We buy office equipment for several hundred town halls and registry offices. Clerks there still enter names and dates by pen on certificates and letters, and we want a desktop handwriting pen plotter to do this for them.

1. We expect to call off 1,000 machines a year by tender. It is a middle-priced product: price counts, but so does a clean result.
2. It writes on a loose A4 sheet lying crosswise, over a field of at least 230 x 300 mm. The sheet is held flat and changed by hand without tools.
3. It takes the offices' own gel pens, 8 to 12 mm thick and up to 40 g. The pen presses with 1 to 2 N and lifts at least 8 mm off the paper.
4. It writes at 150 mm/s. A stroke that returns to its start meets it within 0.3 mm.
5. A hand leaning anywhere on the writing surface with 30 N pushes it down by no more than 1 mm.
6. It works within 700 mm of desk width and 600 mm of depth, moving parts and cables included, under a shelf 450 mm above the desk. One person carries it, so it weighs at most 4.5 kg.
7. It runs from our stock adapters (12 V, 3 A, plug 5.5 x 2.1 mm) and takes its data through USB-C. One switch cuts the power to every drive.
8. After switching on, it finds its starting position without the clerk's help.
9. It stands in public offices at 10 to 35 °C, among paper dust, and runs up to six hours a working day for three years. At 1 m it is no louder than 55 dB(A).
10. Our technicians change motors and wearing parts on site with ordinary hand tools. Motors and bearings are of common trade sizes, so that we can tender for spares separately.

## Design

**What a writing machine has to resist**

The pen presses with only 2 N, so acceleration and the clerk's hand set the sizes. Short strokes need full speed within about 0.05 s, or 3 m/s². If everything that travels lengthwise weighs about 1.6 kg, that takes 1.6 x 3 = 5 N plus friction. The hand puts 30 N on the surface.

**Moving the pen, not the paper**

A moving table would sweep about twice the sheet's length and carry the 30 N hand on its guides. I keep the sheet still. A gantry runs front to rear, a carriage runs along its beam, and the carriage lifts the pen.

The frame could be a folded sheet base with ball rails screwed on, but those need straight seats. V-slot extrusion, 20 x 20 mm in 6063-T6, is frame and track in one. It comes sawn to length with no tooling, which suits 1,000 a year. Side rails of 380 mm and cross rails of 420 mm make the base. The beam is 463 mm long. With I = 7,000 mm⁴ it sags 6 x 463³ / (48 x 69,000 x 7,000) = 0.03 mm under a 0.6 kg carriage.

**A bed that stays up under a hand**

The bed is 2.5 mm aluminium and rests on the cross rails alone, because the wheels need the side rails. I take a strip as wide as its span. On two cross rails 360 mm apart it would sink 0.9 mm in the middle and twice that at a free edge. A third cross rail halves the span: 30 x 180³ / (48 x 70,000 x 234) = 0.22 mm, and about 0.45 mm at the edge. A 2 mm sheet would sink 0.9 mm there, which leaves too little for the rails and feet. A 1 mm acrylic mat with engraved scales lies on top. Two bought wire clips hold the sheet's rear edge and a lever clip its far edge.

With the hand at a corner, one foot takes nearly all of the 30 N. If it were all rubber, 25 mm high with 139 mm² at 4 N/mm², it would sink 30 x 25 / (4 x 139) = 1.35 mm. The feet are therefore glass-filled nylon, and only a 1.5 mm ring glued under each is rubber: 30 x 1.5 / (4 x 139) = 0.08 mm.

**Wheels and belts that share a slot**

Twelve acetal wheels, each on two 684 ball bearings, run in the rails' 90 degree grooves. They need no oil that could reach the paper. On each side plate the wheels stand 63 mm apart along the rail and 32 mm across it. One wheel of each pair sits on an eccentric with 0.5 mm of throw, which takes up the play.

A 6 mm GT2 belt lies teeth down in the rail's top slot, passes under the two upper wheels and climbs over the motor's pulley. The wheels thus serve as idlers. A 20-tooth pulley moves 40 mm a turn, so 150 mm/s is 225 rpm. A motor with 0.25 N m of holding torque gives 0.25 / 0.00637 = 39 N at the belt. I count on half of that when running.

One lengthwise motor would be strong enough, but it would pull at one side only. The rails are 440 mm apart and the wheels 63 mm, so a force at the far side would load the wheels sevenfold and skew the gantry. A cross shaft would cure that, at the price of bearings and couplings. A second motor of the same type is simpler: 40 N running against the 5 N plus friction.

Each belt end is clamped by an M4 screw that presses a steel saddle on it. I estimate that it holds 130 N, still to be tested, against 39 N of drive and 25 N of tension. The belt screws also stop the gantry at the front and the carriage at both ends. At the rear the gantry meets two stop screws under the side rails, before the pen reaches the humps of the wire clips, which stand higher than the raised tip.

**Lifting the pen quietly**

A solenoid would knock at every stroke and need current to hold the pen up. A small stepper with an eccentric disc does neither: 6 mm of throw gives 12 mm of lift, and fully raised the disc stands at dead centre. The slide runs on a bought 9 mm ball rail.

A spring pulls the slide down. The clerk clamps a new pen with its tip on the paper and the cam at 119 degrees, 10 mm below the top. The cam then runs on to 180 degrees and leaves the roller, so the pen floats and can follow the surface down by 2 mm. The spring gives 6.5 mm x 0.13 N/mm = 0.85 N there. The slide's weight brings this to about 1.5 N, or 1.8 N with a 40 g pen. Lifting takes at most 3 N x 6.6 mm = 0.02 N m of the 0.06 N m that I count on.

The holder is moulded in glass-filled nylon. V seats and a thumb screw centre any pen from 8 to 12 mm sideways. The holder leans 8 degrees in the plane of the slide.

**Plates, turned parts and moulds**

The side and carriage plates are 5052 aluminium, laser-cut, with the holes that must agree drilled in one jig. They are 4 mm thick where an M4 axle screws into them and 3 mm at the carriage's front. Wheels, spacers, eccentrics and the cam are turned. Only the case, pen holder, end caps and feet get moulds, because their shapes would take long to machine.

**Power, leads and finding zero**

The controller hangs in an ABS case under the rear of the bed. It has four silent plug-in drivers, the 12 V jack and the USB-C socket. A rocker switch in the 12 V line cuts all drives. Two braided looms leave at the rear, are tied at the frame's far corner, roll in a loop beside the rail and arch from the gantry to the carriage.

Lever switches give home for both belt axes and trip 0.8 mm before the stops, which take the blow. Both gantry motors then run slowly onto the stop screws, which squares the gantry. The lift finds its zero by stalling the cam on a pin. Each switch is wired normally closed, so a broken wire reads as tripped.

**Assembly and later repair**

Base, side plates and carriage are built apart. The carriage rolls onto the beam, the side plates close its ends, and the gantry rolls onto the frame from the front. Then the eccentrics are set and the lengthwise belts pulled tight by their tails. With the belt slackened, the gantry motors come off outward with their pulleys on, since a 16 mm pulley passes the 22.4 mm hole.

**Check against the brief**

1. Volume: the processes suit it. Price: not costed.
2. Field: met. The travel is 263 x 379 mm, of which about 255 x 335 mm lies on the mat and clear of the clips. Sheet: the clips open by hand without tools; whether it lies flat at its two free edges is to be tested.
3. Pen: met for size and lift (10 mm). The force is 1.5 to 1.8 N by calculation, to be tested.
4. Speed: met on motor force. The 0.3 mm closure is to be tested.
5. Surface: met by calculation, to be tested. Even if all came at one place, the bed's edge would give 0.45 mm, a cross rail 30 x 420³ / (48 x 69,000 x 7,000) = 0.10 mm, a side rail 30 x 360³ / (48 x 69,000 x 7,000) = 0.06 mm and a foot's sole 0.08 mm, together 0.69 mm.
6. Space: the rigid parts sweep about 547 x 410 mm. With the side loop and rear leads it is about 590 x 460 mm as drawn. The adapter's and USB leads aren't in the model, but 140 mm of depth is left for them. The high loom is about 450 mm long between ties at 114 and 182 mm, so even folded flat it stays under (450 + 114 + 182) / 2 = 373 mm: met. How far the low loom swings out with the carriage at the far end is to be tested. Folded straight outward, its 450 mm would reach (450 + 242 + 220) / 2 = 456 mm from the middle. With 274 mm on the near side that makes 730 mm, over the 700 mm allowed, so if the test shows it beyond 426 mm, it needs a guide on the loom bracket. Mass: rails 1.1 kg, bed 1.1 kg, motors 0.9 kg and all else about 1.1 kg make 4.2 kg, to be weighed.
7. Switch: met, though it is at the rear. Plugs: met; the jack and the USB-C socket stand at the board's edge, each behind its opening in the case. The 36 W draw is to be measured.
8. Homing: the switches and stops for it are there; the sequence is to be tested.
9. Noise, dust and three years of wear: to be tested. Temperature: not shown; the drivers and motors have to be measured at 35 °C. The hard feet may pass more noise to the desk than rubber ones.
10. Repair: met with hand tools and trade motors and bearings. The wheels are made to our drawing, and changing a carriage motor or carriage wheel means splitting the carriage.

Three more weak spots stay open. The motors run open loop, so a lost step goes unnoticed until the next homing; the controller must home before every sheet. The raised pen clears the side clip by only 1 mm, so the tolerances between them have to be added up before release. The mat's adhesive film can creep in heat; if it shifts at 35 °C, the bed needs locating pins.

design.py (build123d, millimetres) builds the pieces and their assembly, and ends with product, the parts list, where each made piece names the folder of its shop programs. Its other words: bodies: what moves as one, the first standing still; joins: how the copies of a body hold; joints: a tree, each at 0 in the pose drawn; holds_by: the pair that keeps a setting, or hand, or load; flexible: thin and springy; stops: copies that meet at the end of a range; couples: gears, screws, belts and cables; followers: pushed along until they touch; springs: their two ends; cables: drawn only; order: each copy with the way it comes from, and how far; show: about six seconds of the product at work; in_place: wound, tied or threaded where it sits; carries: the load of its use; yearly: how many are made in a year; spec: the ratings, loads, sizes and flows of such a product; drives: what moves each axis; tools: tool points with their payload. Part 1 of 3:

FILE: design.py
"""Handwriting pen plotter: a gantry on V-wheels, two belt axes and a cam that lifts the pen.

+x runs along the side rails from front to rear (the machine's Y axis), +y along the beam (its X axis).
"""

from functools import cache
from math import acos, asin, atan2, copysign, cos, degrees, hypot, radians, sin, sqrt, tan

from build123d import *


# ---- Pose
GANTRY_X = 7
CARRIAGE_Y = -13
GANTRY_REAR = 123  # on its two stop screws

# ---- Holes
M3_CLEAR, M4_CLEAR, M5_CLEAR = 3.4, 4.5, 5.5
M3_SINK = 6.8  # for ISO 10642 heads
AXLE_HOLE = 4.1
NUT_FLATS, NUT_THICK = 7, 3.2  # M4

# ---- V-slot 20 x 20 profile
RAIL = 20
RAIL_CORNER = 1
SLOT_VEE, SLOT_MOUTH, SLOT_WIDE = 9.2, 6.2, 11
SLOT_LIP, SLOT_WALL, SLOT_DEPTH = 1.8, 3.6, 6
CORE_HOLE = 4.2
CORE_THREAD = 15
SIDE_RAIL_LENGTH, CROSS_RAIL_LENGTH = 380, 420
CORNER_BORE = 8.8
DOWEL, DOWEL_LENGTH, DOWEL_AT = 2, 8, 7.75  # two in each side plate clock the beam by its lower corners
DOWEL_HOLE, DOWEL_HOLE_DEPTH = 2.1, 5

# ---- Base
FOOT_HEIGHT, FOOT_TOP, FOOT_SOLE = 25, 16, 17
FOOT_WEB, FOOT_BORE, SOLE_THICK = 3.2, 10, 1.5
FOOT_Y = 200
RAIL_Z = FOOT_HEIGHT + RAIL / 2
FRAME_TOP = FOOT_HEIGHT + RAIL
SIDE_RAIL_Y = (CROSS_RAIL_LENGTH + RAIL) / 2
CROSS_RAIL_X = (SIDE_RAIL_LENGTH - RAIL) / 2
CROSS_RAIL_XS = (-CROSS_RAIL_X, CROSS_RAIL_X, 0)  # the third carries the middle of the bed
CAP_THICK = 4
CAP_HOLLOW, CAP_HOLLOW_DEPTH = 17, 2
CAP_KEY, CAP_KEY_LENGTH, CAP_KEY_PITCH = (1.2, SLOT_WIDE + 0.2), 5, 14.2
BRACKET_LEG, BRACKET_WIDE, BRACKET_WALL, BRACKET_HOLE = 20, 17, 3, 12
SLOT_NUT_LENGTH, SLOT_NUT_NOSE, SLOT_NUT_BACK, BELT_NUT_BACK = 10, 0.8, 4.5, 3.5
SLOT_NUT_BALL, SLOT_NUT_BALL_X = 2.4, 3.5
BED_LENGTH, BED_WIDTH, BED_THICK, BED_CORNER = 380, 418, 2.5, 2
BED_TOP = FRAME_TOP + BED_THICK
MAT_LENGTH, MAT_WIDTH, MAT_THICK, MAT_CORNER = 260, 350, 1, 1
MAT_X, MAT_Y = -46, -14
MAT_TOP = BED_TOP + MAT_THICK
MAT_TONGUE, MAT_TONGUE_WIDE = 6, 120  # runs on under each wire clip
CLINCH_HOLE = 4.2  # for M3 self-clinching nuts
TICK_PITCH, TICK_MARGIN, TICK_EDGE = 2, 5, 1
TICK_SHORT, TICK_LONG, TICK_WIDE, TICK_DEEP = 3, 6, 0.15, 0.3

# ---- Wire clips at the rear of the bed
WIRE_CLIP_X, WIRE_CLIP_YS = 108, (51, -112)
WIRE_CLIP_BARREL, WIRE_CLIP_DIAMETER, WIRE_CLIP_AXIS = 100, 8, 4.5  # a rolled barrel with its spring inside
WIRE_CLIP_PLATE, WIRE_CLIP_SHEET = 17, 0.8
WIRE_CLIP_SCREW_X, WIRE_CLIP_SCREW_Y = -10, 36
BAIL_WIRE, BAIL_SPAN, BAIL_REACH, BAIL_RISE = 2.4, 114, 19, 2.5
BAIL_HUMP, BAIL_HUMP_WIDE = 4.5, 44
BAIL_PAD = 14

# ---- Lever clip at the far side of the bed
CLIP_X, CLIP_Y, CLIP_AXIS = -50, 168, 5
CLIP_SHEET, CLIP_BEND = 0.8, 0.8
CLIP_OUTER = CLIP_BEND + CLIP_SHEET
CLIP_LENGTH, CLIP_NOSE, CLIP_TAIL, CLIP_HEEL = 84, 4.5, 31, 4
CLIP_EAR = 3.5
CLIP_SCREW_X, CLIP_SCREW_Y = 25, 18
JAW_PLAY, JAW_TOP, JAW_REACH = 0.4, 5, 11
JAW_LENGTH = CLIP_LENGTH - 2 * (CLIP_SHEET + JAW_PLAY)
JAW_PLATE = JAW_LENGTH - 2 * CLIP_OUTER
JAW_LIP = CLIP_AXIS - MAT_THICK
JAW_OPEN = degrees(atan2(JAW_TOP - CLIP_SHEET, CLIP_TAIL) + asin((CLIP_AXIS - CLIP_SHEET) / hypot(JAW_TOP - CLIP_SHEET, CLIP_TAIL)))
CLIP_PIN, CLIP_PIN_HOLE, CLIP_PIN_END = 3, 3.2, 1.5
E_CLIP_GROOVE, E_CLIP_THICK, E_CLIP_SLOT = 2.3, 0.6, 0.7  # DIN 6799 2.3
CLIP_GROOVE = CLIP_LENGTH / 2 + 0.4
CLIP_PIN_LENGTH = 2 * (CLIP_GROOVE + E_CLIP_SLOT + CLIP_PIN_END)
COIL_WIRE, COIL_RADIUS, COIL_TURNS, COIL_PITCH, COIL_LEG = 1.2, 2.7, 5, 1.4, 18
COIL_FREE = -40  # the free spring is wound so many degrees less: 4.6 N on the thumb plate

# ---- Wheels
WHEEL_DIAMETER, WHEEL_WIDTH, WHEEL_TREAD = 15.4, 9, 5.8
WHEEL_SEAT, WHEEL_RIB_BORE = 8.94, 6.5  # press fit on 684ZZ bearings; the rib centres the shim between them
BEARING_WIDTH, SHIM_THICK = 4, 1
WHEEL_PRELOAD = 0.06  # set by the eccentrics
AXLE_Z = RAIL / 2 + (WHEEL_DIAMETER + WHEEL_TREAD - SLOT_VEE) / 2 - WHEEL_PRELOAD
SPACER_LENGTH, SPACER_DIAMETER, SPACER_CHAMFER = 7, 8, 0.3
SPACER_NOSE = 1  # a wider chamfer, so that it bears on the bearing's inner ring alone
ECCENTRIC_HEX, ECCENTRIC_NOSE = 8, 0.5
ECCENTRIC_COLLAR, ECCENTRIC_COLLAR_LENGTH, ECCENTRIC_THROW, ECCENTRIC_HOLE = 6.4, 2.5, 0.5, 6.5
FLOAT_HOLE = AXLE_HOLE + 2 * ECCENTRIC_THROW + 0.1  # the axle's rear end follows its one eccentric
AXLE_FLANGE, AXLE_FLANGE_THICK = 9.4, 0.8  # ISO 7380-2 M4; it bridges the eccentric's hole
PLATE_GAP = SPACER_LENGTH + WHEEL_WIDTH / 2  # from a rail's middle to its plate

# ---- NEMA 17 motors
MOTOR, MOTOR_HOLES, MOTOR_PILOT, MOTOR_PILOT_HEIGHT, MOTOR_SEAT = 42, 31, 22, 1.8, 22.4
MOTOR_SHAFT, MOTOR_FLAT = 5, 4.5
MOTOR_CAP, MOTOR_CAP_CORNER, MOTOR_STACK, MOTOR_STACK_CORNER, MOTOR_SCREW_SINK = 8, 3, 41.4, 5.2, 2.5
ROTOR, STATOR_BORE, STATOR_YOKE = 22, 22.4, 36
Y_MOTOR_LENGTH, X_MOTOR_LENGTH, Z_MOTOR_LENGTH = 38, 34, 22
Y_SHAFT, X_SHAFT, Z_SHAFT = 24, 24, 12
SOCKET_WIDE, SOCKET_HIGH, SOCKET_THICK, PLUG_OUT = 16, 5, 7, 2  # JST PH, 6 ways

# ---- GT2 belts and pulleys
PULLEY_TEETH, BELT_PITCH = 20, 2
PULLEY_DIAMETER, PULLEY_FLANGE, PULLEY_TRACK, PULLEY_HUB, PULLEY_RIM = 12.2, 16, 7, 7, 1.5
BELT_WIDE, BELT_BACK, BELT_TOOTH, BELT_RAMP = 6, 0.65, 0.75, 4.8
TOOTH_ROOT, TOOTH_TIP = 1.1, 0.6
BELT_FLOOR = RAIL / 2 - SLOT_DEPTH
BELT_TOP = BELT_FLOOR + BELT_TOOTH + BELT_BACK
BELT_MIDDLE = BELT_TOP - BELT_BACK / 2
X_TAIL, X_TAIL_RISE = 15, 2.2  # stands out of the near side plate
Y_TAIL, Y_TAIL_BEND, Y_TAIL_OUT = 15, 1.6, 1.4  # turns round the rail's front end, inside the cap, into the bottom slot
CLAMP_SHEET, CLAMP_BEND, CLAMP_WIDE, CLAMP_HIGH = 1, 0.5, 5.8, 4.5  # a saddle between each belt screw and its belt
CLAMP_LENGTH = SLOT_NUT_LENGTH + 0.2 + 2 * CLAMP_SHEET
BELT_SQUEEZE = 0.25  # 200 N on the saddle, over five teeth; it then holds 130 N
ANCHOR_INSET, ANCHOR_SCREW, ANCHOR_HEAD, ANCHOR_SHOULDER = 7, 5, 7, 3.6  # ISO 4762 M4
CLAMP_Z = BELT_TOP - BELT_SQUEEZE - RAIL / 2
ANCHOR_RISE = CLAMP_Z + CLAMP_SHEET + ANCHOR_SCREW
STOP_HEAD, STOP_SHOULDER = 2.8, 2.5  # DIN 7984 M4: the stop screw's low head stays clear of the Y home switch


def wheel_to_screw(shoulder):
    """From a wheel's axle to the cap screw in the slot that stops it; its head's shoulder stands so far off the rail."""
    return ANCHOR_HEAD / 2 + sqrt((WHEEL_DIAMETER / 2) ** 2 - (AXLE_Z - RAIL / 2 - shoulder) ** 2)


WHEEL_STOP = round(ANCHOR_INSET + wheel_to_screw(ANCHOR_RISE + ANCHOR_SHOULDER), 2)  # from a rail's end to the wheel that its belt screw stops

# ---- Gantry; heights on the side plate count from the middle of the side rail
SIDE_PLATE_THICK, SIDE_PLATE_TOP, SIDE_PLATE_CORNER = 4, 92, 6
SIDE_PLATE_Y = SIDE_RAIL_Y + PLATE_GAP
SIDE_PLATE_FACE = SIDE_PLATE_Y + SIDE_PLATE_THICK
SIDE_AXLE_X, SIDE_EAR, SIDE_WAIST, SIDE_NECK = 31.5, 9, 38.5, 35
WINDOW_WIDE, WINDOW_HIGH, WINDOW_Z = 32, 18, -2.5
Y_MOTOR_Z, BEAM_RISE, SPARE_HOLE_DROP = 34, 82, 20
SQUARE_HOLE_X, SQUARE_HOLE = -12.5, 9
TAIL_SLOT, TAIL_SLOT_Z = (8, 3), 6.5  # over the middle of the beam
BEAM_Z = RAIL_Z + BEAM_RISE
BEAM_LENGTH = 2 * SIDE_PLATE_Y
GANTRY_FRONT = WHEEL_STOP + SIDE_AXLE_X - SIDE_RAIL_LENGTH / 2
STOP_SCREW_X = GANTRY_REAR + SIDE_AXLE_X + wheel_to_screw(STOP_SHOULDER)  # under each side rail
STRIP_LENGTH = 420
LOOM_PLATE_THICK, LOOM_PLATE_FRONT, LOOM_PLATE_ARM, LOOM_PLATE_BACK = 3, 9, 22, 38
LOOM_PLATE_TOP, LOOM_PLATE_SHOULDER, LOOM_PLATE_KNEE, LOOM_PLATE_FOOT = 10, 2, -13, -33
LOOM, LOOM_XS = 7, (31.5, 38.5)
RIBBON, SWITCH_WIRE, HOME_WIRE = 1.3, 1.6, 1
TIE_SLOT_X, TIE_SLOT_WIDE, TIE_SLOT_HIGH, TIE_ZS = 26.5, 3, 4, (-11, -3)
TIE_WIDE, TIE_THICK = 2.5, 1

# ---- Home switches: Omron SS-01GL; heights count from its two holes
SWITCH_LENGTH, SWITCH_THICK, SWITCH_BASE, SWITCH_TOP = 19.8, 6.4, -2.9, 7.3
SWITCH_PITCH, SWITCH_HOLE = 9.5, 2.35
TERMINAL_XS, TERMINAL_END, TERMINAL_WIDE, TERMINAL_THICK = (-8.3, 0.5, 7.8), -6.4, 3.2, 0.5  # COM, NO and NC
LEVER_PIVOT, LEVER_PIN, LEVER_EAR = (-7.5, 7.75), 0.6, (2.4, 1.1)
LEVER_LENGTH, LEVER_WIDE, LEVER_THICK, LEVER_FREE, LEVER_TRAVEL = 14.5, 3.6, 0.3, 16, 17
LEVER_AT_STOP = 8  # the switch trips at 8.8 and its lever bottoms at 7.6, so the stop takes the blow
SWITCH_X, SWITCH_HOLES = 14, 13
SWITCH_SHEET, SWITCH_BEND = 2, 1
SWITCH_BRACKET_FRONT, SWITCH_BRACKET_HIGH, SWITCH_BRACKET_LEG, SWITCH_BRACKET_STEP = 10.5, 19, 17, 3
X_SWITCH_X, X_SWITCH_Z = 25.4, -1.5  # behind the beam, where the X motor's front cap presses it
Y_SWITCH_X, Y_SWITCH_Y = GANTRY_REAR + SIDE_AXLE_X + SIDE_EAR + LEVER_AT_STOP, 7  # under the far rail, where the side plate presses it
SWITCH_PLATE_THICK, SWITCH_PLATE_FRONT, SWITCH_PLATE_REAR, SWITCH_PLATE_INNER = 4, -7, 18, -8
SWITCH_PLATE_SCREW, SWITCH_PLATE_FORK = 12.5, ANCHOR_HEAD + 0.3
CORNER_TIE_X, LOOM_LANE = 11, 30  # the looms leave the frame this far outside the far rail's middle

# ---- Carriage; places on its plates count from the middle of the beam, +X toward the near side
PLATE_THICK, PLATE_WIDE, PLATE_BOTTOM, PLATE_CORNER = 3, 68, -23, 6
PLATE_SHOULDER, PLATE_NECK, PLATE_TOP, PLATE_ARM = 21, 42, 73, 40
UPPER_AXLE_X, LOWER_AXLE_X = 24, 29
X_MOTOR_Z, Z_MOTOR_Z = 21, 52
HORN_INNER, HORN_TOP, HORN_SLOT_X, HORN_TIE_ZS = 20, 70, 25.5, (65, 46)  # carries the looms
REAR_THICK = 4  # a full diameter of thread for the upper axles
PLATE_FACE, REAR_FACE = PLATE_GAP + PLATE_THICK, PLATE_GAP + REAR_THICK
CARRIAGE_END = BEAM_LENGTH / 2 - WHEEL_STOP - UPPER_AXLE_X
X_SWITCH_OUT = BEAM_LENGTH / 2 - CARRIAGE_END - MOTOR / 2 - LEVER_AT_STOP  # from the near side plate to the switch's holes

# ---- Pen lift
GUIDE_LENGTH, GUIDE_WIDE, GUIDE_HIGH, GUIDE_PITCH, GUIDE_Z = 55, 9, 6.5, 20, 7.5  # MGN9
BLOCK_LENGTH, BLOCK_WIDE, BLOCK_HIGH, BLOCK_Z = 29, 20, 10, 6.5  # MGN9C
BLOCK_HOLES_X, BLOCK_HOLES_Z, BLOCK_THREAD = 15, 10, 3  # MGN9C
BLOCK_SCREW_SINK = 0.5  # so far the slide's screws lie under its face
SLIDE_WIDE, SLIDE_BOTTOM, SLIDE_TOP, SLIDE_CORNER = 32, -20, 78, 4
CAM_DIAMETER, CAM_THROW, CAM_WIDE, CAM_SCREW, CAM_GAP = 20, 6, 8, 2.8, 1
CAM_BORE, CAM_THREAD_END = 5.02, 8.5
ROLLER, ROLLER_WIDTH, ROLLER_SHIM = 7, 3, 1
ROLLER_Z = Z_MOTOR_Z + CAM_THROW + (CAM_DIAMETER + ROLLER) / 2
LIFT = 2 * CAM_THROW
STOP_PIN, STOP_PIN_LENGTH = 3, 8
BLOCK_STOP_X, OVERTRAVEL = -7.5, 1  # the block meets its pin this far over the cam's top
CAM_STOP_RADIUS, CAM_HOME = 14.5, -10  # the cam homes on its pin, past dead centre
CAM_STOP_ANGLE = radians(CAM_HOME) - acos((CAM_STOP_RADIUS ** 2 + CAM_THROW ** 2 - ((CAM_DIAMETER + STOP_PIN) / 2) ** 2) / (2 * CAM_STOP_RADIUS * CAM_THROW))
POST_X, POST_LOW_Z, POST_HIGH_Z = 13, -16, 20.5
POST_SHANK, POST_COLLAR, POST_STEM, POST_LENGTH = 3.02, 4.5, 3, 9
POST_HOLE, POST_NECK, POST_NECK_WIDE = 3, 2, 4.4
POST_SHANK_LENGTH, POST_NECK_FROM = PLATE_THICK - 0.2, (BLOCK_HIGH - POST_NECK_WIDE) / 2
SPRING_OUTER, SPRING_WIRE = 4, 0.4
SPRING_COILS, SPRING_FREE = 36, 22
SPRING_LENGTH = POST_HIGH_Z - POST_LOW_Z + POST_NECK  # inside its hooks
SLIDE_BACK = PLATE_FACE + BLOCK_HIGH
SLIDE_FACE = SLIDE_BACK + PLATE_THICK

# ---- Pen holder and pen
PEN_LEAN, HOLDER_Z = 8, 6.5
HOLDER_WIDE, HOLDER_LENGTH, HOLDER_BRIDGE, HOLDER_DEPTH = 18, 44, 20, 24
HOLDER_FLANGE, HOLDER_LEG, HOLDER_FRONT, HOLDER_DRAFT = 3, 2.5, 4, 2
HOLDER_SCREW_X, HOLDER_SCREW_Y = 4.5, 17.5
PEN_HOLE, PEN_HOLE_Z, PEN_VEE_ROOT = 13, 12.5, 2
INSERT_HOLE = 5  # for an M4 heat-set insert
PEN, PEN_LENGTH, PEN_CAP, PEN_CAP_FROM = 10.4, 145, 12.4, 101
PEN_GRIP_END, PEN_CONE, PEN_POINT = 53, 22, 3.5
PEN_RINGS = (128, 135.5)
PEN_LIFT = 10  # the rest of the lift lets the pen float on the paper
PEN_Z = PEN_HOLE_Z - (PEN_HOLE - PEN) / 2 / sin(radians(45))
PEN_DROP = (BEAM_Z + HOLDER_Z - MAT_TOP - PEN_LIFT) / cos(radians(PEN_LEAN))
KNOB, KNOB_LENGTH, THUMB_SCREW = 10, 7, 20

# ---- Controller, under the rear of the bed; places on the case count from the foot of its rear wall
CASE_Y, CASE_Z = 90, 4
CASE_LENGTH, CASE_DEPTH, CASE_WALL, CASE_DRAFT, CASE_CORNER = 168, 77, 2, 1, 4
CASE_GAP = 3  # warm air leaves between rim and bed
CASE_HIGH, CASE_LOW = FRAME_TOP - CASE_Z - CASE_GAP, FOOT_HEIGHT - CASE_Z
CASE_STEP, CASE_STEP_RUN = RAIL + 1, 4
CASE_EAR, CASE_EAR_WIDE, CASE_EAR_HOLE = 13, 14, 7
BOSS, BOSS_HOLE, BOSS_TOP, BOSS_HOLE_DEPTH = 4.8, 1.7, 7, 5.6
VENT_LENGTH, VENT_WIDE, VENT_PITCH, VENTS = 26, 2.5, 8, 10
BOARD_WIDE, BOARD_LENGTH, BOARD_THICK, BOARD_CORNER = 70, 120, 1.6, 2
BOARD_X, BOARD_Y = -38, -20
BOARD_HOLE, BOARD_HOLES_X, BOARD_HOLES_Y = 2.7, 62, 112
JACK_Y, JACK_Z, JACK_WINDOW = 36, 6.5, 11  # for a 5.5 x 2.1 barrel plug
USB_Y, USB_Z, USB_WINDOW = -26, 1.63, (13, 7.5)  # for a USB-C plug
JACK_BODY, JACK_BORE, JACK_DEPTH, JACK_PIN = (14.4, 9, 11), 6.4, 10, 2
USB_SHELL, USB_WALL, USB_LENGTH, USB_DEPTH, USB_TONGUE = (8.94, 3.26), 0.3, 7.35, 6.2, (6.7, 0.7)
ROCKER_Y, ROCKER_WINDOW, PORT_Z = 52, (19.2, 12.9), 11.5
BUSH_Y, BUSH_HOLE, BUSH_BORE = 72, 12.7, 10
GRIP_X, GRIP_WIDE, GRIP_HIGH, GRIP_SLOT = -26, 6, 6, (4, 2)  # a tie straps the leads to the floor behind the bush
DRIVER_YS = (-21, 1, 23, 45)  # lift, X, near Y and far Y motor
DRIVER_X, DRIVER_ROWS, DRIVER_LENGTH, DRIVER_HEADER, DRIVER_SINK = -13, 12.7, 20.3, 11, 9  # StepStick outline
MOTOR_SOCKET_X, HOME_SOCKET_X, HOME_SOCKET_YS, POWER_SOCKET = -28, 15, (2, 14), (10.5, 48.5)
XH4, XH2 = (12.4, 5.8, 7), (7.4, 5.8, 7)  # JST sockets: length, width, height
BOARD_PLUG_OUT, PIN_ROW, XH_PITCH = 3, 0.5, 2.5
VH_LENGTH, VH_PITCH, VH_HOLE, VH_POST = 7.9, 3.96, 1.7, 1.14  # JST VH, 2 ways
VH_BACK, VH_FRONT, VH_RAMP, VH_LATCH = 4.8, -2, -3.7, -5.7  # from its posts
VH_BASE, VH_HIGH, VH_MATED = 3.2, 10.9, 16.5
VH_GRIP = 0.05  # of the plug's sprung contacts on the posts

CORNERS = [(a, b) for a in (-1, 1) for b in (-1, 1)]
UP, DOWN = (0, 0, 1), (0, 0, -1)
REAR, FRONT = (1, 0, 0), (-1, 0, 0)
FAR, NEAR = (0, 1, 0), (0, -1, 0)
ON_FLOOR = (Align.CENTER, Align.CENTER, Align.MIN)
HANGING = (Align.CENTER, Align.CENTER, Align.MAX)


def turned(*profile):
    """A solid of revolution about Z through the points (radius, z)."""
    with BuildPart() as part:
        with BuildSketch(Plane.XZ):
            Polygon(*profile, align=None)
        revolve(axis=Axis.Z)
    return part.part


def corners_at(sketch, *points):
    """The sketch's corners that lie at these points."""
    return [v for v in sketch.vertices() if any(hypot(v.X - x, v.Y - y) < 0.01 for x, y in points)]


def mirrored(*half):
    """A whole outline from its right half, listed from bottom to top."""
    return [*half, *[(-x, y) for x, y in reversed(half)]]


# ======== Frame


def slot_outline():
    """The top slot of a rail, with a 90 degree V for the wheels."""
    top, vee = RAIL / 2, (SLOT_VEE - SLOT_MOUTH) / 2
    return mirrored((SLOT_MOUTH / 2, top - SLOT_DEPTH), (SLOT_WIDE / 2, top - SLOT_WALL), (SLOT_WIDE / 2, top - SLOT_LIP),
                    (SLOT_MOUTH / 2, top - SLOT_LIP), (SLOT_MOUTH / 2, top - vee), (SLOT_VEE / 2, top))


@cache
def rail_section():
    """V-slot 20 x 20: four slots round a core to tap M5."""
    with BuildSketch() as section:
        RectangleRounded(RAIL, RAIL, RAIL_CORNER)
        with PolarLocations(0, 4):
            Polygon(*slot_outline(), align=None, mode=Mode.SUBTRACT)
        Circle(CORE_HOLE / 2, mode=Mode.SUBTRACT)
    return section.sketch


def tapped_rail(length):
    """A rail along Z, tapped M5 at both ends."""
    with BuildPart() as rail:
        extrude(rail_section(), amount=length / 2, both=True)
        with Locations(Plane.XY.offset(length / 2), Plane.YX.offset(length / 2)):
            Hole(2.5, CORE_THREAD)
    return rail.part


def make_side_rail():
    with BuildPart() as rail:
        extrude(rail_section(), amount=SIDE_RAIL_LENGTH / 2, both=True)
        with Locations(Plane.YZ.offset(RAIL / 2)), Locations(*[(0, x) for x in CROSS_RAIL_XS]):
            CounterBoreHole(M5_CLEAR / 2, CORNER_BORE / 2, SLOT_DEPTH)
    return rail.part


def make_cross_rail():
    return tapped_rail(CROSS_RAIL_LENGTH)


DOWELS = [(s * DOWEL_AT, -DOWEL_AT) for s in (-1, 1)]


def make_beam():
    with BuildPart() as beam:
        add(tapped_rail(BEAM_LENGTH))
        with Locations(*[Plane((x, y, end * BEAM_LENGTH / 2), z_dir=(0, 0, end)) for x, y in DOWELS for end in (-1, 1)]):
            Hole(DOWEL_HOLE / 2, DOWEL_HOLE_DEPTH)
    return beam.part


def cap_hollow():
    """The room inside an end cap, which hides the tail of a Y belt."""
    with BuildPart() as hollow:
        with BuildSketch():
            RectangleRounded(CAP_HOLLOW, CAP_HOLLOW, 0.5)
        extrude(amount=CAP_HOLLOW_DEPTH, taper=2)
    return hollow.part


def make_end_cap():
    """Its two keys are pressed into the rail's side slots."""
    with BuildPart() as cap:
        with BuildSketch():
            RectangleRounded(RAIL, RAIL, RAIL_CORNER + 0.5)
        extrude(amount=CAP_THICK, taper=2)
        chamfer(cap.faces().sort_by(Axis.Z)[-1].edges(), 0.5)
        add(cap_hollow(), mode=Mode.SUBTRACT)
        with BuildSketch(Plane.XY.offset(CAP_HOLLOW_DEPTH)):
            with GridLocations(CAP_KEY_PITCH, 0, 2, 1):
                Rectangle(*CAP_KEY)
        extrude(amount=-CAP_HOLLOW_DEPTH - CAP_KEY_LENGTH, taper=0.5)
        chamfer(cap.edges().group_by(Axis.Z)[0].filter_by(Axis.X), 0.6)
    return cap.part


def make_foot():
    """Hard, so that a hand at a corner of the bed hardly presses it down; z = 0 lies on its sole."""
    high = FOOT_HEIGHT - SOLE_THICK
    with BuildPart() as foot:
        Cone(FOOT_SOLE / 2, FOOT_TOP / 2, high, align=ON_FLOOR)
        Cone(FOOT_BORE / 2 + 0.3, FOOT_BORE / 2, high - FOOT_WEB, align=ON_FLOOR, mode=Mode.SUBTRACT)
        Hole(M4_CLEAR / 2)
    return foot.part


def make_foot_sole():
    """A rubber ring; the foot's screw is reached through it."""
    return make_ring(FOOT_BORE + 0.6, FOOT_SOLE, SOLE_THICK)


def make_corner_bracket():
    """Stock die-cast bracket for 20 series rail."""
    with BuildPart() as bracket:
        with BuildSketch():
            Polygon((0, 0), (BRACKET_LEG, 0), (BRACKET_LEG, BRACKET_WALL), (BRACKET_WALL, BRACKET_LEG), (0, BRACKET_LEG), align=None)
        extrude(amount=BRACKET_WIDE / 2, both=True)
        with Locations((BRACKET_WALL, BRACKET_WALL, 0)):
            Box(BRACKET_LEG, BRACKET_LEG, BRACKET_WIDE - 4, align=(Align.MIN, Align.MIN, Align.CENTER), mode=Mode.SUBTRACT)
        with Locations(Plane((BRACKET_HOLE, BRACKET_WALL, 0), z_dir=FAR), Plane((BRACKET_WALL, BRACKET_HOLE, 0), z_dir=REAR)):
            Hole(M4_CLEAR / 2, BRACKET_WALL)
    return bracket.part


def slide_in_nut(back):
    """M4 nut along X; z = 0 is the face of the rail."""
    nose, wing = SLOT_MOUTH / 2 - 0.15, SLOT_WIDE / 2 - 0.5
    with BuildPart() as nut:
        with BuildSketch(Plane.YZ):
            Polygon(*mirrored((wing - 1, -back), (wing, 1 - back), (wing, -SLOT_LIP), (nose, -SLOT_LIP), (nose, -SLOT_NUT_NOSE)), align=None)
        extrude(amount=SLOT_NUT_LENGTH / 2, both=True)
        Hole(2)
    return nut.part


def make_slot_nut():
    """Its sprung ball bears on the slot's floor, so that it stays where it is put."""
    with BuildPart() as nut:
        add(slide_in_nut(SLOT_NUT_BACK))
        with Locations((SLOT_NUT_BALL_X, 0, SLOT_NUT_BALL / 2 - SLOT_DEPTH)):
            Sphere(SLOT_NUT_BALL / 2)
    return nut.part


def make_belt_nut():
    """Flat, so that belt and saddle pass under it."""
    return slide_in_nut(BELT_NUT_BACK)


def make_belt_clamp():
    """The belt screw presses this saddle on the belt; its two ends hold it under the nut."""
    with BuildPart() as clamp:
        with BuildSketch(Plane.XZ) as side:
            Rectangle(CLAMP_LENGTH, CLAMP_HIGH, align=(Align.CENTER, Align.MIN))
            fillet(side.vertices().group_by(Axis.Y)[0], CLAMP_BEND + CLAMP_SHEET)
            with Locations((0, CLAMP_SHEET)):
                RectangleRounded(CLAMP_LENGTH - 2 * CLAMP_SHEET, 2 * CLAMP_HIGH, CLAMP_BEND, align=(Align.CENTER, Align.MIN), mode=Mode.SUBTRACT)
        extrude(amount=CLAMP_WIDE / 2, both=True)
    return clamp.part


BED_SCREWS = [(a * CROSS_RAIL_X, b * FOOT_Y) for a, b in CORNERS]
WIRE_CLIP_SCREWS = [(WIRE_CLIP_X + WIRE_CLIP_SCREW_X, y + s * WIRE_CLIP_SCREW_Y) for y in WIRE_CLIP_YS for s in (-1, 1)]
CLIP_SCREWS = [(CLIP_X + s * CLIP_SCREW_X, CLIP_Y + CLIP_SCREW_Y) for s in (-1, 1)]


def make_bed():
    with BuildPart() as bed:
        with BuildSketch():
            RectangleRounded(BED_LENGTH, BED_WIDTH, BED_CORNER)
        extrude(amount=BED_THICK)
        with Locations(*BED_SCREWS):
            Hole(M4_CLEAR / 2)
        with Locations(*WIRE_CLIP_SCREWS, *CLIP_SCREWS):
            Hole(CLINCH_HOLE / 2)
    return bed.part


def tick_lengths(span):
    """(place, length) of the ticks along an edge of the mat: a long one every 10 mm."""
    steps = range(0, span - 2 * TICK_MARGIN + 1, TICK_PITCH)
    return [(span / 2 - TICK_MARGIN - s, TICK_SHORT if s % 10 else TICK_LONG) for s in steps]


FRONT_TICKS = tick_lengths(MAT_WIDTH)[1:]
SIDE_TICKS = tick_lengths(MAT_LENGTH)[:-2]


def make_writing_mat():
    """The sheet goes under the clips at the rear and the far side, which all press on the mat; the scales show where it ends."""
    with BuildPart() as mat:
        with BuildSketch() as outline:
            Rectangle(MAT_LENGTH, MAT_WIDTH)
            with Locations(*[(MAT_LENGTH / 2, y - MAT_Y) for y in WIRE_CLIP_YS]):
                Rectangle(2 * MAT_TONGUE, MAT_TONGUE_WIDE)
            fillet(outline.vertices(), MAT_CORNER)
        extrude(amount=MAT_THICK)
        with BuildSketch(Plane.XY.offset(MAT_THICK)):
            for length in (TICK_SHORT, TICK_LONG):
                with Locations(*[(TICK_EDGE - MAT_LENGTH / 2, y) for y, each in FRONT_TICKS if each == length]):
                    Rectangle(length, TICK_WIDE, align=(Align.MIN, Align.CENTER))
                with Locations(*[(x, MAT_WIDTH / 2 - TICK_EDGE) for x, each in SIDE_TICKS if each == length]):
                    Rectangle(TICK_WIDE, length, align=(Align.CENTER, Align.MAX))
        extrude(amount=-TICK_DEEP, mode=Mode.SUBTRACT)
    return mat.part


# ======== Paper clips


def make_wire_clip_base():
    """Fixed part of a low clipboard clip: a plate rolled into the barrel that holds its spring."""
    with BuildPart() as base:
        with BuildSketch(Plane.XZ):
            Rectangle(WIRE_CLIP_PLATE, WIRE_CLIP_SHEET, align=(Align.MAX, Align.MIN))
            with Locations((0, (WIRE_CLIP_AXIS + WIRE_CLIP_DIAMETER / 2) / 2)):
                RectangleRounded(WIRE_CLIP_DIAMETER, WIRE_CLIP_AXIS + WIRE_CLIP_DIAMETER / 2, 2.5)
            with Locations((0, WIRE_CLIP_AXIS)):
                Circle(BAIL_WIRE / 2 + 0.05, mode=Mode.SUBTRACT)
        extrude(amount=WIRE_CLIP_BARREL / 2, both=True)
        with Locations((WIRE_CLIP_SCREW_X, 0)), GridLocations(0, 2 * WIRE_CLIP_SCREW_Y, 1, 2):
            Hole(M3_CLEAR / 2)
    return base.part


def make_wire_clip_bail():
    """Moving part, about the hinge line: a wire with a finger hump and two corner pads."""
    side, barrel = BAIL_SPAN / 2, WIRE_CLIP_BARREL / 2
    half = [(0, barrel - 15, 0), (0, side, 0), (-7, side, BAIL_RISE + 1.5), (-BAIL_REACH, side, BAIL_RISE - 1),
            (-BAIL_REACH, side - BAIL_PAD, BAIL_RISE - 1), (-BAIL_REACH, BAIL_HUMP_WIDE / 2, BAIL_RISE)]
    with BuildPart() as bail:
        with BuildLine() as wire:
            FilletPolyline(*half, (-BAIL_REACH, 0, BAIL_RISE + BAIL_HUMP + 1), *[(x, -y, z) for x, y, z in reversed(half)], radius=3)
        with BuildSketch(Plane(half[0], z_dir=FAR)):
            Circle(BAIL_WIRE / 2)
        sweep(path=wire.wire())
        with BuildSketch(Plane.XY.offset(MAT_THICK - WIRE_CLIP_AXIS)):
            with Locations((-BAIL_REACH - 1.5, 0)), GridLocations(0, BAIL_SPAN - BAIL_PAD + 4, 1, 2):
                RectangleRounded(6.4, BAIL_PAD, 1.5)
            with Locations((-BAIL_REACH + 3, 0)), GridLocations(0, BAIL_SPAN, 1, 2):
                RectangleRounded(11, 4, 1.5)
        extrude(amount=WIRE_CLIP_AXIS - MAT_THICK + BAIL_RISE + 1)
    return bail.part


def ear_outline():
    """An ear of the lever clip's base, seen along its pin: (y, z), sloping from the pin's eye to the heel."""
    with BuildSketch() as ear:
        reach = hypot(CLIP_TAIL, CLIP_AXIS - CLIP_HEEL)
        turn = atan2(CLIP_HEEL - CLIP_AXIS, CLIP_TAIL) + acos(CLIP_NOSE / reach)
        Polygon((-CLIP_NOSE, 0), (CLIP_TAIL, 0), (CLIP_TAIL, CLIP_HEEL), (CLIP_NOSE * cos(turn), CLIP_AXIS + CLIP_NOSE * sin(turn)), (-CLIP_NOSE, CLIP_AXIS), align=None)
        with Locations((0, CLIP_AXIS)):
            Circle(CLIP_NOSE)
            Circle(CLIP_PIN_HOLE / 2, mode=Mode.SUBTRACT)
    return ear.sketch


def make_clip_base():
    with BuildPart() as base:
        with BuildSketch(Plane.XZ.offset(-CLIP_TAIL)):
            RectangleRounded(CLIP_LENGTH, 30, CLIP_OUTER, align=(Align.CENTER, Align.MIN))
            with Locations((0, CLIP_SHEET)):
                RectangleRounded(CLIP_LENGTH - 2 * CLIP_SHEET, 30, CLIP_BEND, align=(Align.CENTER, Align.MIN), mode=Mode.SUBTRACT)
        extrude(amount=CLIP_TAIL + CLIP_NOSE)
        extrude(Plane.YZ * ear_outline(), amount=CLIP_LENGTH, both=True, mode=Mode.INTERSECT)
        with Locations((0, CLIP_SCREW_Y)), GridLocations(2 * CLIP_SCREW_X, 0, 2, 1):
            Hole(M3_CLEAR / 2)
    return base.part


def make_clip_jaw():
    """About its pin: a thumb plate behind, a lip that presses the sheet in front, an ear at each end."""
    with BuildPart() as jaw:
        with BuildSketch(Plane.YZ) as side:
            with Locations((-JAW_REACH, JAW_TOP)):
                Rectangle(JAW_REACH + CLIP_TAIL, JAW_TOP + JAW_LIP, align=(Align.MIN, Align.MAX))
            fillet(corners_at(side, (-JAW_REACH, JAW_TOP)), CLIP_OUTER)
            with Locations((CLIP_SHEET - JAW_REACH, JAW_TOP - CLIP_SHEET)):
                RectangleRounded(60, 30, CLIP_BEND, align=(Align.MIN, Align.MAX), mode=Mode.SUBTRACT)
        extrude(amount=JAW_PLATE / 2, both=True)
        with BuildSketch(Plane.XZ):
            with Locations((0, JAW_TOP)):
                RectangleRounded(JAW_LENGTH, 30, CLIP_OUTER, align=(Align.CENTER, Align.MAX))
            with Locations((0, JAW_TOP - CLIP_SHEET)):
                RectangleRounded(JAW_LENGTH - 2 * CLIP_SHEET, 30, CLIP_BEND, align=(Align.CENTER, Align.MAX), mode=Mode.SUBTRACT)
            Rectangle(JAW_LENGTH, 30, align=(Align.CENTER, Align.MAX), mode=Mode.SUBTRACT)
        extrude(amount=CLIP_EAR, both=True)
        with BuildSketch(Plane.YZ.offset(JAW_LENGTH / 2 - CLIP_SHEET), Plane.YZ.offset(-JAW_LENGTH / 2)):
            Circle(CLIP_EAR)
        extrude(amount=CLIP_SHEET)
        with Locations(Plane.YZ):
            Hole(CLIP_PIN_HOLE / 2)
    return jaw.part


def make_clip_pin():
    with BuildPart() as pin:
        Cylinder(CLIP_PIN / 2, CLIP_PIN_LENGTH)
        chamfer(pin.edges().filter_by(GeomType.CIRCLE), 0.3)
        with BuildSketch(Plane.XY.offset(CLIP_GROOVE), Plane.XY.offset(-CLIP_GROOVE - E_CLIP_SLOT)):
            Circle(CLIP_PIN)
            Circle(E_CLIP_GROOVE / 2, mode=Mode.SUBTRACT)
        extrude(amount=E_CLIP_SLOT, mode=Mode.SUBTRACT)
    return pin.part


def leg_angle(room):
    """How far a leg of the clip's spring leans out to reach a plate that lies this far from the pin."""
    return degrees(acos(COIL_RADIUS / hypot(COIL_RADIUS, COIL_LEG)) - acos((room - COIL_WIRE / 2) / hypot(COIL_RADIUS, COIL_LEG)))


LEG_LOW, LEG_HIGH = leg_angle(CLIP_AXIS - CLIP_SHEET), leg_angle(JAW_TOP - CLIP_SHEET)
COIL_ANGLE = 360 * COIL_TURNS + 180 - LEG_LOW - LEG_HIGH


@cache
def clip_spring_path():
    """Torsion spring about Z: both legs point to +X, one to each plate."""
    with BuildLine() as path:
        start = 90 + LEG_HIGH
        coil = Helix(COIL_PITCH, COIL_PITCH * COIL_ANGLE / 360, COIL_RADIUS, mode=Mode.PRIVATE).rotate(Axis.Z, start)
        add(coil)
        heading, leaving = [Vector(way.X, way.Y).normalized() for way in (coil % 0, coil % 1)]
        first = Line(coil @ 0 - heading * COIL_LEG, coil @ 0)
        last = Line(coil @ 1, coil @ 1 + leaving * COIL_LEG)
    return path.wire(), first @ 0, heading, last @ 1


def make_clip_spring():
    path, tip, heading, _ = clip_spring_path()
    with BuildPart() as spring:
        with BuildSketch(Plane(tip, z_dir=heading)):
            Circle(COIL_WIRE / 2)
        sweep(path=path, is_frenet=True)
    return spring.part


# ======== Wheels


def make_wheel():
    flank = (WHEEL_WIDTH - WHEEL_TREAD) / 2
    with BuildPart() as wheel:
        Cylinder(WHEEL_DIAMETER / 2, WHEEL_WIDTH)
        chamfer(wheel.edges().filter_by(GeomType.CIRCLE), flank)
        with Locations(Plane.XY.offset(WHEEL_WIDTH / 2), Plane.YX.offset(WHEEL_WIDTH / 2)):
            CounterBoreHole(WHEEL_RIB_BORE / 2, WHEEL_SEAT / 2, BEARING_WIDTH)
        mouths = [e for e in wheel.edges().filter_by(GeomType.CIRCLE) if abs(e.radius - WHEEL_SEAT / 2) < 0.01 and abs(e.arc_center.Z) > BEARING_WIDTH]
        chamfer(mouths, 0.3)
    return wheel.part


def make_spacer():
    with BuildPart() as spacer:
        Cylinder(SPACER_DIAMETER / 2, SPACER_LENGTH, align=ON_FLOOR)
        chamfer(spacer.faces().sort_by(Axis.Z)[0].edges(), SPACER_CHAMFER)
        chamfer(spacer.faces().sort_by(Axis.Z)[-1].edges(), SPACER_NOSE)
        Hole(AXLE_HOLE / 2)
    return spacer.part


def make_eccentric():
    """About its collar, with z = 0 on the plate. A spanner on the hexagon sets the wheel against the rail."""
    with BuildPart() as eccentric:
        with BuildSketch():
            RegularPolygon(ECCENTRIC_HEX / 2, 6, major_radius=False)
        extrude(amount=SPACER_LENGTH - ECCENTRIC_NOSE)
        with Locations((0, 0, -ECCENTRIC_COLLAR_LENGTH)):
            Cylinder(ECCENTRIC_COLLAR / 2, ECCENTRIC_COLLAR_LENGTH + SPACER_LENGTH, align=ON_FLOOR)
        chamfer(eccentric.faces().sort_by(Axis.Z)[0].edges(), 0.3)
        with Locations((ECCENTRIC_THROW, 0)):
            Hole(AXLE_HOLE / 2)
    return eccentric.part


# ======== Gantry


SIDE_ECCENTRIC_SEATS = [(s * SIDE_AXLE_X - ECCENTRIC_THROW, AXLE_Z) for s in (-1, 1)]
SIDE_LOWER_AXLES = [(s * SIDE_AXLE_X, -AXLE_Z) for s in (-1, 1)]
SIDE_DOWELS = [(x, BEAM_RISE + y) for x, y in DOWELS]
SIDE_SWITCH_HOLES = [(SWITCH_X, BEAM_RISE + s * SWITCH_HOLES / 2) for s in (-1, 1)]


def make_side_plate():
    """The same plate stands at both ends of the beam."""
    half, ear_top = MOTOR / 2, AXLE_Z + SIDE_EAR
    with BuildPart() as plate:
        with BuildSketch() as outline:
            Polygon(*mirrored((SIDE_AXLE_X, -ear_top), (SIDE_WAIST, -AXLE_Z), (SIDE_WAIST, AXLE_Z), (half, SIDE_NECK + 2), (half, SIDE_PLATE_TOP)), align=None)
            with GridLocations(2 * SIDE_AXLE_X, 2 * AXLE_Z, 2, 2):
                Circle(SIDE_EAR)
            fillet(outline.vertices().group_by(Axis.Y)[-1], SIDE_PLATE_CORNER)
            fillet([v for v in outline.vertices() if abs(v.Y) < AXLE_Z - 1 or AXLE_Z + 1 < v.Y < SIDE_NECK + 3], SIDE_PLATE_CORNER)
            with Locations((0, WINDOW_Z)):
                RectangleRounded(WINDOW_WIDE, WINDOW_HIGH, 1, mode=Mode.SUBTRACT)
            with Locations((SQUARE_HOLE_X, BEAM_RISE)):
                RectangleRounded(SQUARE_HOLE, SQUARE_HOLE, 0.5, mode=Mode.SUBTRACT)
            with Locations((0, BEAM_RISE + TAIL_SLOT_Z)):
                RectangleRounded(*TAIL_SLOT, 0.5, mode=Mode.SUBTRACT)
        extrude(amount=SIDE_PLATE_THICK)
        with Locations((0, Y_MOTOR_Z)):
            Hole(MOTOR_SEAT / 2)
            with GridLocations(MOTOR_HOLES, MOTOR_HOLES, 2, 2):
                Hole(M3_CLEAR / 2)
        with Locations((0, BEAM_RISE), (0, BEAM_RISE - SPARE_HOLE_DROP)):
            Hole(M5_CLEAR / 2)
        with Locations(*SIDE_SWITCH_HOLES):
            Hole(M3_CLEAR / 2)
        with Locations(*SIDE_DOWELS):
            Hole(DOWEL / 2)  # H7
        with Locations(*SIDE_ECCENTRIC_SEATS):
            Hole(ECCENTRIC_HOLE / 2)
        with Locations(*SIDE_LOWER_AXLES):
            Hole(2)  # M4
    return plate.part


def make_loom_bracket():
    """On the far side plate, about the middle of the beam; the looms are tied to its arm."""
    with BuildPart() as bracket:
        with BuildSketch() as outline:
            Polygon((LOOM_PLATE_ARM, LOOM_PLATE_FOOT), (LOOM_PLATE_BACK, LOOM_PLATE_FOOT), (LOOM_PLATE_BACK, LOOM_PLATE_SHOULDER),
                    (SWITCH_X + 4, LOOM_PLATE_TOP), (LOOM_PLATE_FRONT, LOOM_PLATE_TOP), (LOOM_PLATE_FRONT, LOOM_PLATE_KNEE), (LOOM_PLATE_ARM, LOOM_PLATE_KNEE), align=None)
            fillet(outline.vertices(), 2)
            with Locations(*[(TIE_SLOT_X, z) for z in TIE_ZS]):
                RectangleRounded(TIE_SLOT_WIDE, TIE_SLOT_HIGH, 0.5, mode=Mode.SUBTRACT)
        extrude(amount=LOOM_PLATE_THICK)
        with Locations((SWITCH_X, 0)), GridLocations(0, SWITCH_HOLES, 1, 2):
            Hole(1.5)  # M3
    return bracket.part


BRACKET_FOOT_HOLES = [(SWITCH_X, s * SWITCH_HOLES / 2) for s in (-1, 1)]
BRACKET_LEG_HOLES = [(X_SWITCH_Z + s * SWITCH_PITCH / 2, X_SWITCH_OUT) for s in (-1, 1)]


def switch_bracket_outline(end):
    """The bracket seen square to its foot, out to x = end; it steps down behind the upper screw."""
    half, step = SWITCH_BRACKET_HIGH / 2, SWITCH_X + SWITCH_BRACKET_STEP
    with BuildSketch() as outline:
        Polygon((SWITCH_BRACKET_FRONT, half), (SWITCH_BRACKET_FRONT, -half), (end, -half), (end, half - SWITCH_BRACKET_STEP),
                (step + SWITCH_BRACKET_STEP, half - SWITCH_BRACKET_STEP), (step, half), align=None)
        fillet(outline.vertices().group_by(Axis.X)[0], 1)
    return outline.sketch


def make_switch_bracket():
    """Inside the near side plate, about the middle of the beam: Y is up, and the leg that carries the X home switch stands toward -Z."""
    back = X_SWITCH_X + SWITCH_SHEET
    with BuildPart() as bracket:
        with BuildSketch(Plane.XZ) as side:
            Rectangle(back, SWITCH_BRACKET_LEG, align=(Align.MIN, Align.MAX))
            fillet(corners_at(side, (back, 0)), SWITCH_BEND + SWITCH_SHEET)
            with Locations((X_SWITCH_X, -SWITCH_SHEET)):
                RectangleRounded(2 * back, 2 * SWITCH_BRACKET_LEG, SWITCH_BEND, align=Align.MAX, mode=Mode.SUBTRACT)
        extrude(amount=SWITCH_BRACKET_HIGH / 2, both=True)
        extrude(switch_bracket_outline(back), amount=SWITCH_BRACKET_LEG, both=True, mode=Mode.INTERSECT)
        with Locations(*BRACKET_FOOT_HOLES):
            Hole(1.5)  # M3
        with Locations(Plane.YZ), Locations(*[(y, -out) for y, out in BRACKET_LEG_HOLES]):
            Hole(1)  # M2
    return bracket.part


SWITCH_PLATE_HOLES = [(0, Y_SWITCH_Y + s * SWITCH_PITCH / 2) for s in (-1, 1)]


def make_switch_plate():
    """Under the far rail, whose slot runs along y = 0. It carries the Y home switch and the looms' tie; its fork lies round the stop screw, so that it cannot turn."""
    with BuildPart() as plate:
        with BuildSketch() as outline:
            with Locations((SWITCH_PLATE_FRONT, SWITCH_PLATE_INNER)):
                Rectangle(SWITCH_PLATE_REAR - SWITCH_PLATE_FRONT, LOOM_LANE + LOOM - SWITCH_PLATE_INNER, align=Align.MIN)
            fillet(outline.vertices(), 2)
            with Locations((STOP_SCREW_X - Y_SWITCH_X + 0.4 + SWITCH_PLATE_FORK / 2, 0)):
                SlotOverall(2 * SWITCH_PLATE_FORK, SWITCH_PLATE_FORK, align=(Align.MAX, Align.CENTER), mode=Mode.SUBTRACT)
            with Locations((CORNER_TIE_X, LOOM_LANE - LOOM - TIE_SLOT_WIDE / 2)):
                RectangleRounded(TIE_SLOT_HIGH, TIE_SLOT_WIDE, 0.5, mode=Mode.SUBTRACT)
        extrude(amount=SWITCH_PLATE_THICK)
        with Locations((SWITCH_PLATE_SCREW, 0)):
            Hole(M4_CLEAR / 2)
        with Locations(*SWITCH_PLATE_HOLES):
            Hole(1)  # M2
    return plate.part


# ======== Carriage and pen lift


UPPER_AXLES = [(s * UPPER_AXLE_X, AXLE_Z) for s in (-1, 1)]
LOWER_AXLES = [(s * LOWER_AXLE_X, -AXLE_Z) for s in (-1, 1)]
ECCENTRIC_SEATS = [(s * (LOWER_AXLE_X - ECCENTRIC_THROW), -AXLE_Z) for s in (-1, 1)]
GUIDE_SCREWS = [(0, GUIDE_Z + s * GUIDE_PITCH) for s in (-1, 1)]
STOP_PINS = [(BLOCK_STOP_X, BLOCK_Z + (BLOCK_LENGTH + STOP_PIN) / 2 + OVERTRAVEL),
             (CAM_STOP_RADIUS * sin(CAM_STOP_ANGLE), Z_MOTOR_Z + CAM_STOP_RADIUS * cos(CAM_STOP_ANGLE))]


def make_front_plate():
    """z = 0 faces the beam."""
    side, arm = PLATE_WIDE / 2, PLATE_ARM / 2
    with BuildPart() as plate:
        with BuildSketch() as outline:
            Polygon(*mirrored((side, PLATE_BOTTOM), (side, PLATE_SHOULDER), (arm, PLATE_NECK), (arm, PLATE_TOP)), align=None)
            fillet([v for v in outline.vertices() if PLATE_BOTTOM + 1 < v.Y < PLATE_TOP - 1], 2 * PLATE_CORNER)
            fillet(outline.vertices().group_by(Axis.Y)[0], PLATE_CORNER)
            fillet(outline.vertices().group_by(Axis.Y)[-1], 3)
        extrude(amount=PLATE_THICK)
        with Locations((0, Z_MOTOR_Z)):
            Hole(MOTOR_SEAT / 2)
            with GridLocations(MOTOR_HOLES, MOTOR_HOLES, 2, 2):
                Hole(M3_CLEAR / 2)
        with Locations(*UPPER_AXLES):
            Hole(AXLE_HOLE / 2)
        with Locations(*ECCENTRIC_SEATS):
            Hole(ECCENTRIC_HOLE / 2)
        with Locations(*GUIDE_SCREWS):
            Hole(1.5)  # M3
        with Locations((POST_X, POST_LOW_Z)):
            Hole(POST_HOLE / 2)  # H7
        with Locations(*STOP_PINS):
            Hole(STOP_PIN / 2)
    return plate.part

def make_rear_plate():
    """z = 0 carries the X motor, whose screws are sunk to pass the beam."""
    side, arm = PLATE_WIDE / 2, PLATE_ARM / 2
    with BuildPart() as plate:
        with BuildSketch() as outline:
            Polygon((side, PLATE_BOTTOM), (side, PLATE_SHOULDER), (arm, PLATE_NECK), (-HORN_INNER, PLATE_NECK), (-HORN_INNER, HORN_TOP),
                    (-side, HORN_TOP), (-side, PLATE_BOTTOM), align=None)
            fillet(corners_at(outline, (side, PLATE_SHOULDER)), 2 * PLATE_CORNER)
            fillet(outline.vertices().group_by(Axis.Y)[0], PLATE_CORNER)
            fillet([v for v in outline.vertices() if v.Y > PLATE_NECK - 1], 3)
            with Locations(*[(-HORN_SLOT_X, z) for z in HORN_TIE_ZS]):
                RectangleRounded(TIE_SLOT_WIDE, TIE_SLOT_HIGH, 0.5, mode=Mode.SUBTRACT)
        extrude(amount=REAR_THICK)
        with Locations((0, X_MOTOR_Z, REAR_THICK)):
            Hole(MOTOR_SEAT / 2)
            with GridLocations(MOTOR_HOLES, MOTOR_HOLES, 2, 2):
                CounterSinkHole(M3_CLEAR / 2, M3_SINK / 2, counter_sink_angle=90)
        with Locations(*UPPER_AXLES):
            Hole(2)  # M4
        with Locations(*ECCENTRIC_SEATS):
            Hole(FLOAT_HOLE / 2)
    return plate.part


HOLDER_SCREWS = [(HOLDER_SCREW_X, s * HOLDER_SCREW_Y) for s in (-1, 1)]
HOLDER_ON_SLIDE = Location((0, HOLDER_Z, 0), (0, 0, -PEN_LEAN))
SLIDE_THREADS = [(0, ROLLER_Z), *[tuple((HOLDER_ON_SLIDE * Pos(*p)).position)[:2] for p in HOLDER_SCREWS]]
BLOCK_SCREWS = [(a * BLOCK_HOLES_X / 2, BLOCK_Z + b * BLOCK_HOLES_Z / 2) for a, b in CORNERS]


def make_pen_slide():
    """z = 0 lies on the ball block."""
    with BuildPart() as slide:
        with BuildSketch():
            with Locations((0, SLIDE_BOTTOM)):
                RectangleRounded(SLIDE_WIDE, SLIDE_TOP - SLIDE_BOTTOM, SLIDE_CORNER, align=(Align.CENTER, Align.MIN))
        extrude(amount=PLATE_THICK)
        with Locations(Plane.XY.offset(PLATE_THICK)), Locations(*BLOCK_SCREWS):
            CounterSinkHole(M3_CLEAR / 2, M3_SINK / 2 + BLOCK_SCREW_SINK, counter_sink_angle=90)
        with Locations(*SLIDE_THREADS):
            Hole(1.5)  # M3
        with Locations((POST_X, POST_HIGH_Z)):
            Hole(POST_HOLE / 2)  # H7
    return slide.part


def make_lift_cam():
    """About the motor's shaft; the disc stands off toward +Y, the set screw comes from there."""
    with BuildPart() as cam:
        with Locations((0, CAM_THROW)):
            Cylinder(CAM_DIAMETER / 2, CAM_WIDE, align=ON_FLOOR)
        chamfer(cam.edges().filter_by(GeomType.CIRCLE), 0.3)
        Hole(CAM_BORE / 2)
        with Locations(Plane((0, 0, CAM_SCREW), z_dir=FAR)):
            Cylinder(1.5, CAM_DIAMETER, align=ON_FLOOR, mode=Mode.SUBTRACT)  # M3
            with Locations((0, 0, CAM_THREAD_END)):
                Cylinder(M3_CLEAR / 2, CAM_DIAMETER, align=ON_FLOOR, mode=Mode.SUBTRACT)
    return cam.part


def make_spring_post():
    """Its knurled shank, below z = 0, is pressed in up to the collar; the spring hooks round its neck."""
    with BuildPart() as post:
        Cylinder(POST_SHANK / 2, POST_SHANK_LENGTH, align=HANGING)
        Cylinder(POST_COLLAR / 2, POST_NECK_FROM, align=ON_FLOOR)
        Cylinder(POST_NECK / 2, POST_LENGTH, align=ON_FLOOR)
        with Locations((0, 0, POST_NECK_FROM + POST_NECK_WIDE)):
            Cylinder(POST_STEM / 2, POST_LENGTH - POST_NECK_FROM - POST_NECK_WIDE, align=ON_FLOOR)
        ends = post.faces().sort_by(Axis.Z)
        chamfer(ends[0].edges() + ends[-1].edges(), 0.3)
    return post.part


def make_pen_spring():
    with BuildPart() as spring:
        Cylinder(SPRING_OUTER / 2, SPRING_LENGTH, align=ON_FLOOR)
        Hole(SPRING_OUTER / 2 - SPRING_WIRE)
    return spring.part


def pen_seat():
    """Section of the holes for the pen, (x, z): round for 12.7 mm, with a V that centres thinner pens."""
    touch = PEN_HOLE / 2 * sin(radians(45))
    with BuildSketch() as seat:
        with BuildLine():
            ThreePointArc((touch, PEN_HOLE_Z - touch), (0, PEN_HOLE_Z + PEN_HOLE / 2), (-touch, PEN_HOLE_Z - touch))
            FilletPolyline((-touch, PEN_HOLE_Z - touch), (0, PEN_HOLE_Z - 2 * touch), (touch, PEN_HOLE_Z - touch), radius=PEN_VEE_ROOT)
        make_face()
    return seat.sketch


def holder_arch():
    """The room under the holder's bridge, (y, z)."""
    high, half = HOLDER_DEPTH - HOLDER_FRONT, HOLDER_BRIDGE / 2 - HOLDER_LEG
    with BuildSketch() as arch:
        Polygon(*mirrored((half + high * tan(radians(HOLDER_DRAFT)), 0), (half, high)), align=None)
        fillet(arch.vertices().group_by(Axis.Y)[-1], 0.6)
    return arch.sketch


def holder_body():
    """The holder's outside: a bridge on two flanges, Y along the pen."""
    foot = HOLDER_BRIDGE / 2 + (HOLDER_DEPTH - HOLDER_FLANGE) * tan(radians(HOLDER_DRAFT))
    with BuildPart() as body:
        with BuildSketch(Plane.YZ) as side:
            Polygon(*mirrored((HOLDER_LENGTH / 2, 0), (HOLDER_LENGTH / 2 - 0.1, HOLDER_FLANGE), (foot, HOLDER_FLANGE), (HOLDER_BRIDGE / 2, HOLDER_DEPTH)), align=None)
            fillet(side.vertices().group_by(Axis.Y)[-1], 1.5)
            fillet(corners_at(side, (foot, HOLDER_FLANGE), (-foot, HOLDER_FLANGE)), 1)
        extrude(amount=HOLDER_WIDE, both=True)
        with BuildSketch():
            RectangleRounded(HOLDER_WIDE + 0.6, HOLDER_LENGTH, 2)
        extrude(amount=HOLDER_DEPTH, taper=1, mode=Mode.INTERSECT)
    return body.part


def make_pen_holder():
    with BuildPart() as holder:
        add(holder_body())
        extrude(Plane.YZ * holder_arch(), amount=HOLDER_WIDE, both=True, mode=Mode.SUBTRACT)
        extrude(Plane.XZ * pen_seat(), amount=HOLDER_LENGTH, both=True, mode=Mode.SUBTRACT)
        Hole(INSERT_HOLE / 2)
        with Locations(*HOLDER_SCREWS):
            Hole(M3_CLEAR / 2)
    return holder.part


# ======== Controller


BOARD_HOLES = [(a * BOARD_HOLES_X / 2, b * BOARD_HOLES_Y / 2) for a, b in CORNERS]
BOSSES = [(BOARD_X + x, BOARD_Y + y) for x, y in BOARD_HOLES]
CASE_SCREWS = [(-RAIL / 2, s * (CASE_LENGTH / 2 + CASE_EAR_HOLE)) for s in (-1, 1)]


def make_controller_board():
    with BuildPart() as board:
        with BuildSketch():
            RectangleRounded(BOARD_WIDE, BOARD_LENGTH, BOARD_CORNER)
        extrude(amount=BOARD_THICK)
        with Locations(*BOARD_HOLES):
            Hole(BOARD_HOLE / 2)
        with Locations(POWER_SOCKET), GridLocations(0, VH_PITCH, 1, 2):
            Hole(VH_HOLE / 2)
    return board.part


def case_rim():
    """All that lies over the case's rim: low under the rear rail, high under the bed, which is its lid."""
    with BuildPart() as over:
        with BuildSketch(Plane.XZ):
            Polygon((60, CASE_LOW), (60, 70), (-140, 70), (-140, CASE_HIGH), (-CASE_STEP - CASE_STEP_RUN, CASE_HIGH), (-CASE_STEP, CASE_LOW), align=None)
        extrude(amount=CASE_LENGTH, both=True)
    return over.part


def case_ports():
    """Openings in the rear wall, (y, z): USB, power jack, power switch and cable bush."""
    top = BOSS_TOP + BOARD_THICK
    with BuildSketch() as ports:
        with Locations((BOARD_Y + USB_Y, top + USB_Z)):
            RectangleRounded(*USB_WINDOW, 2)
        with Locations((BOARD_Y + JACK_Y, top + JACK_Z)):
            Circle(JACK_WINDOW / 2)
            Rectangle(JACK_WINDOW, CASE_LOW - top - JACK_Z, align=(Align.CENTER, Align.MIN))
        with Locations((ROCKER_Y, PORT_Z)):
            Rectangle(*ROCKER_WINDOW)
        with Locations((BUSH_Y, PORT_Z)):
            Circle(BUSH_HOLE / 2)
    return ports.sketch
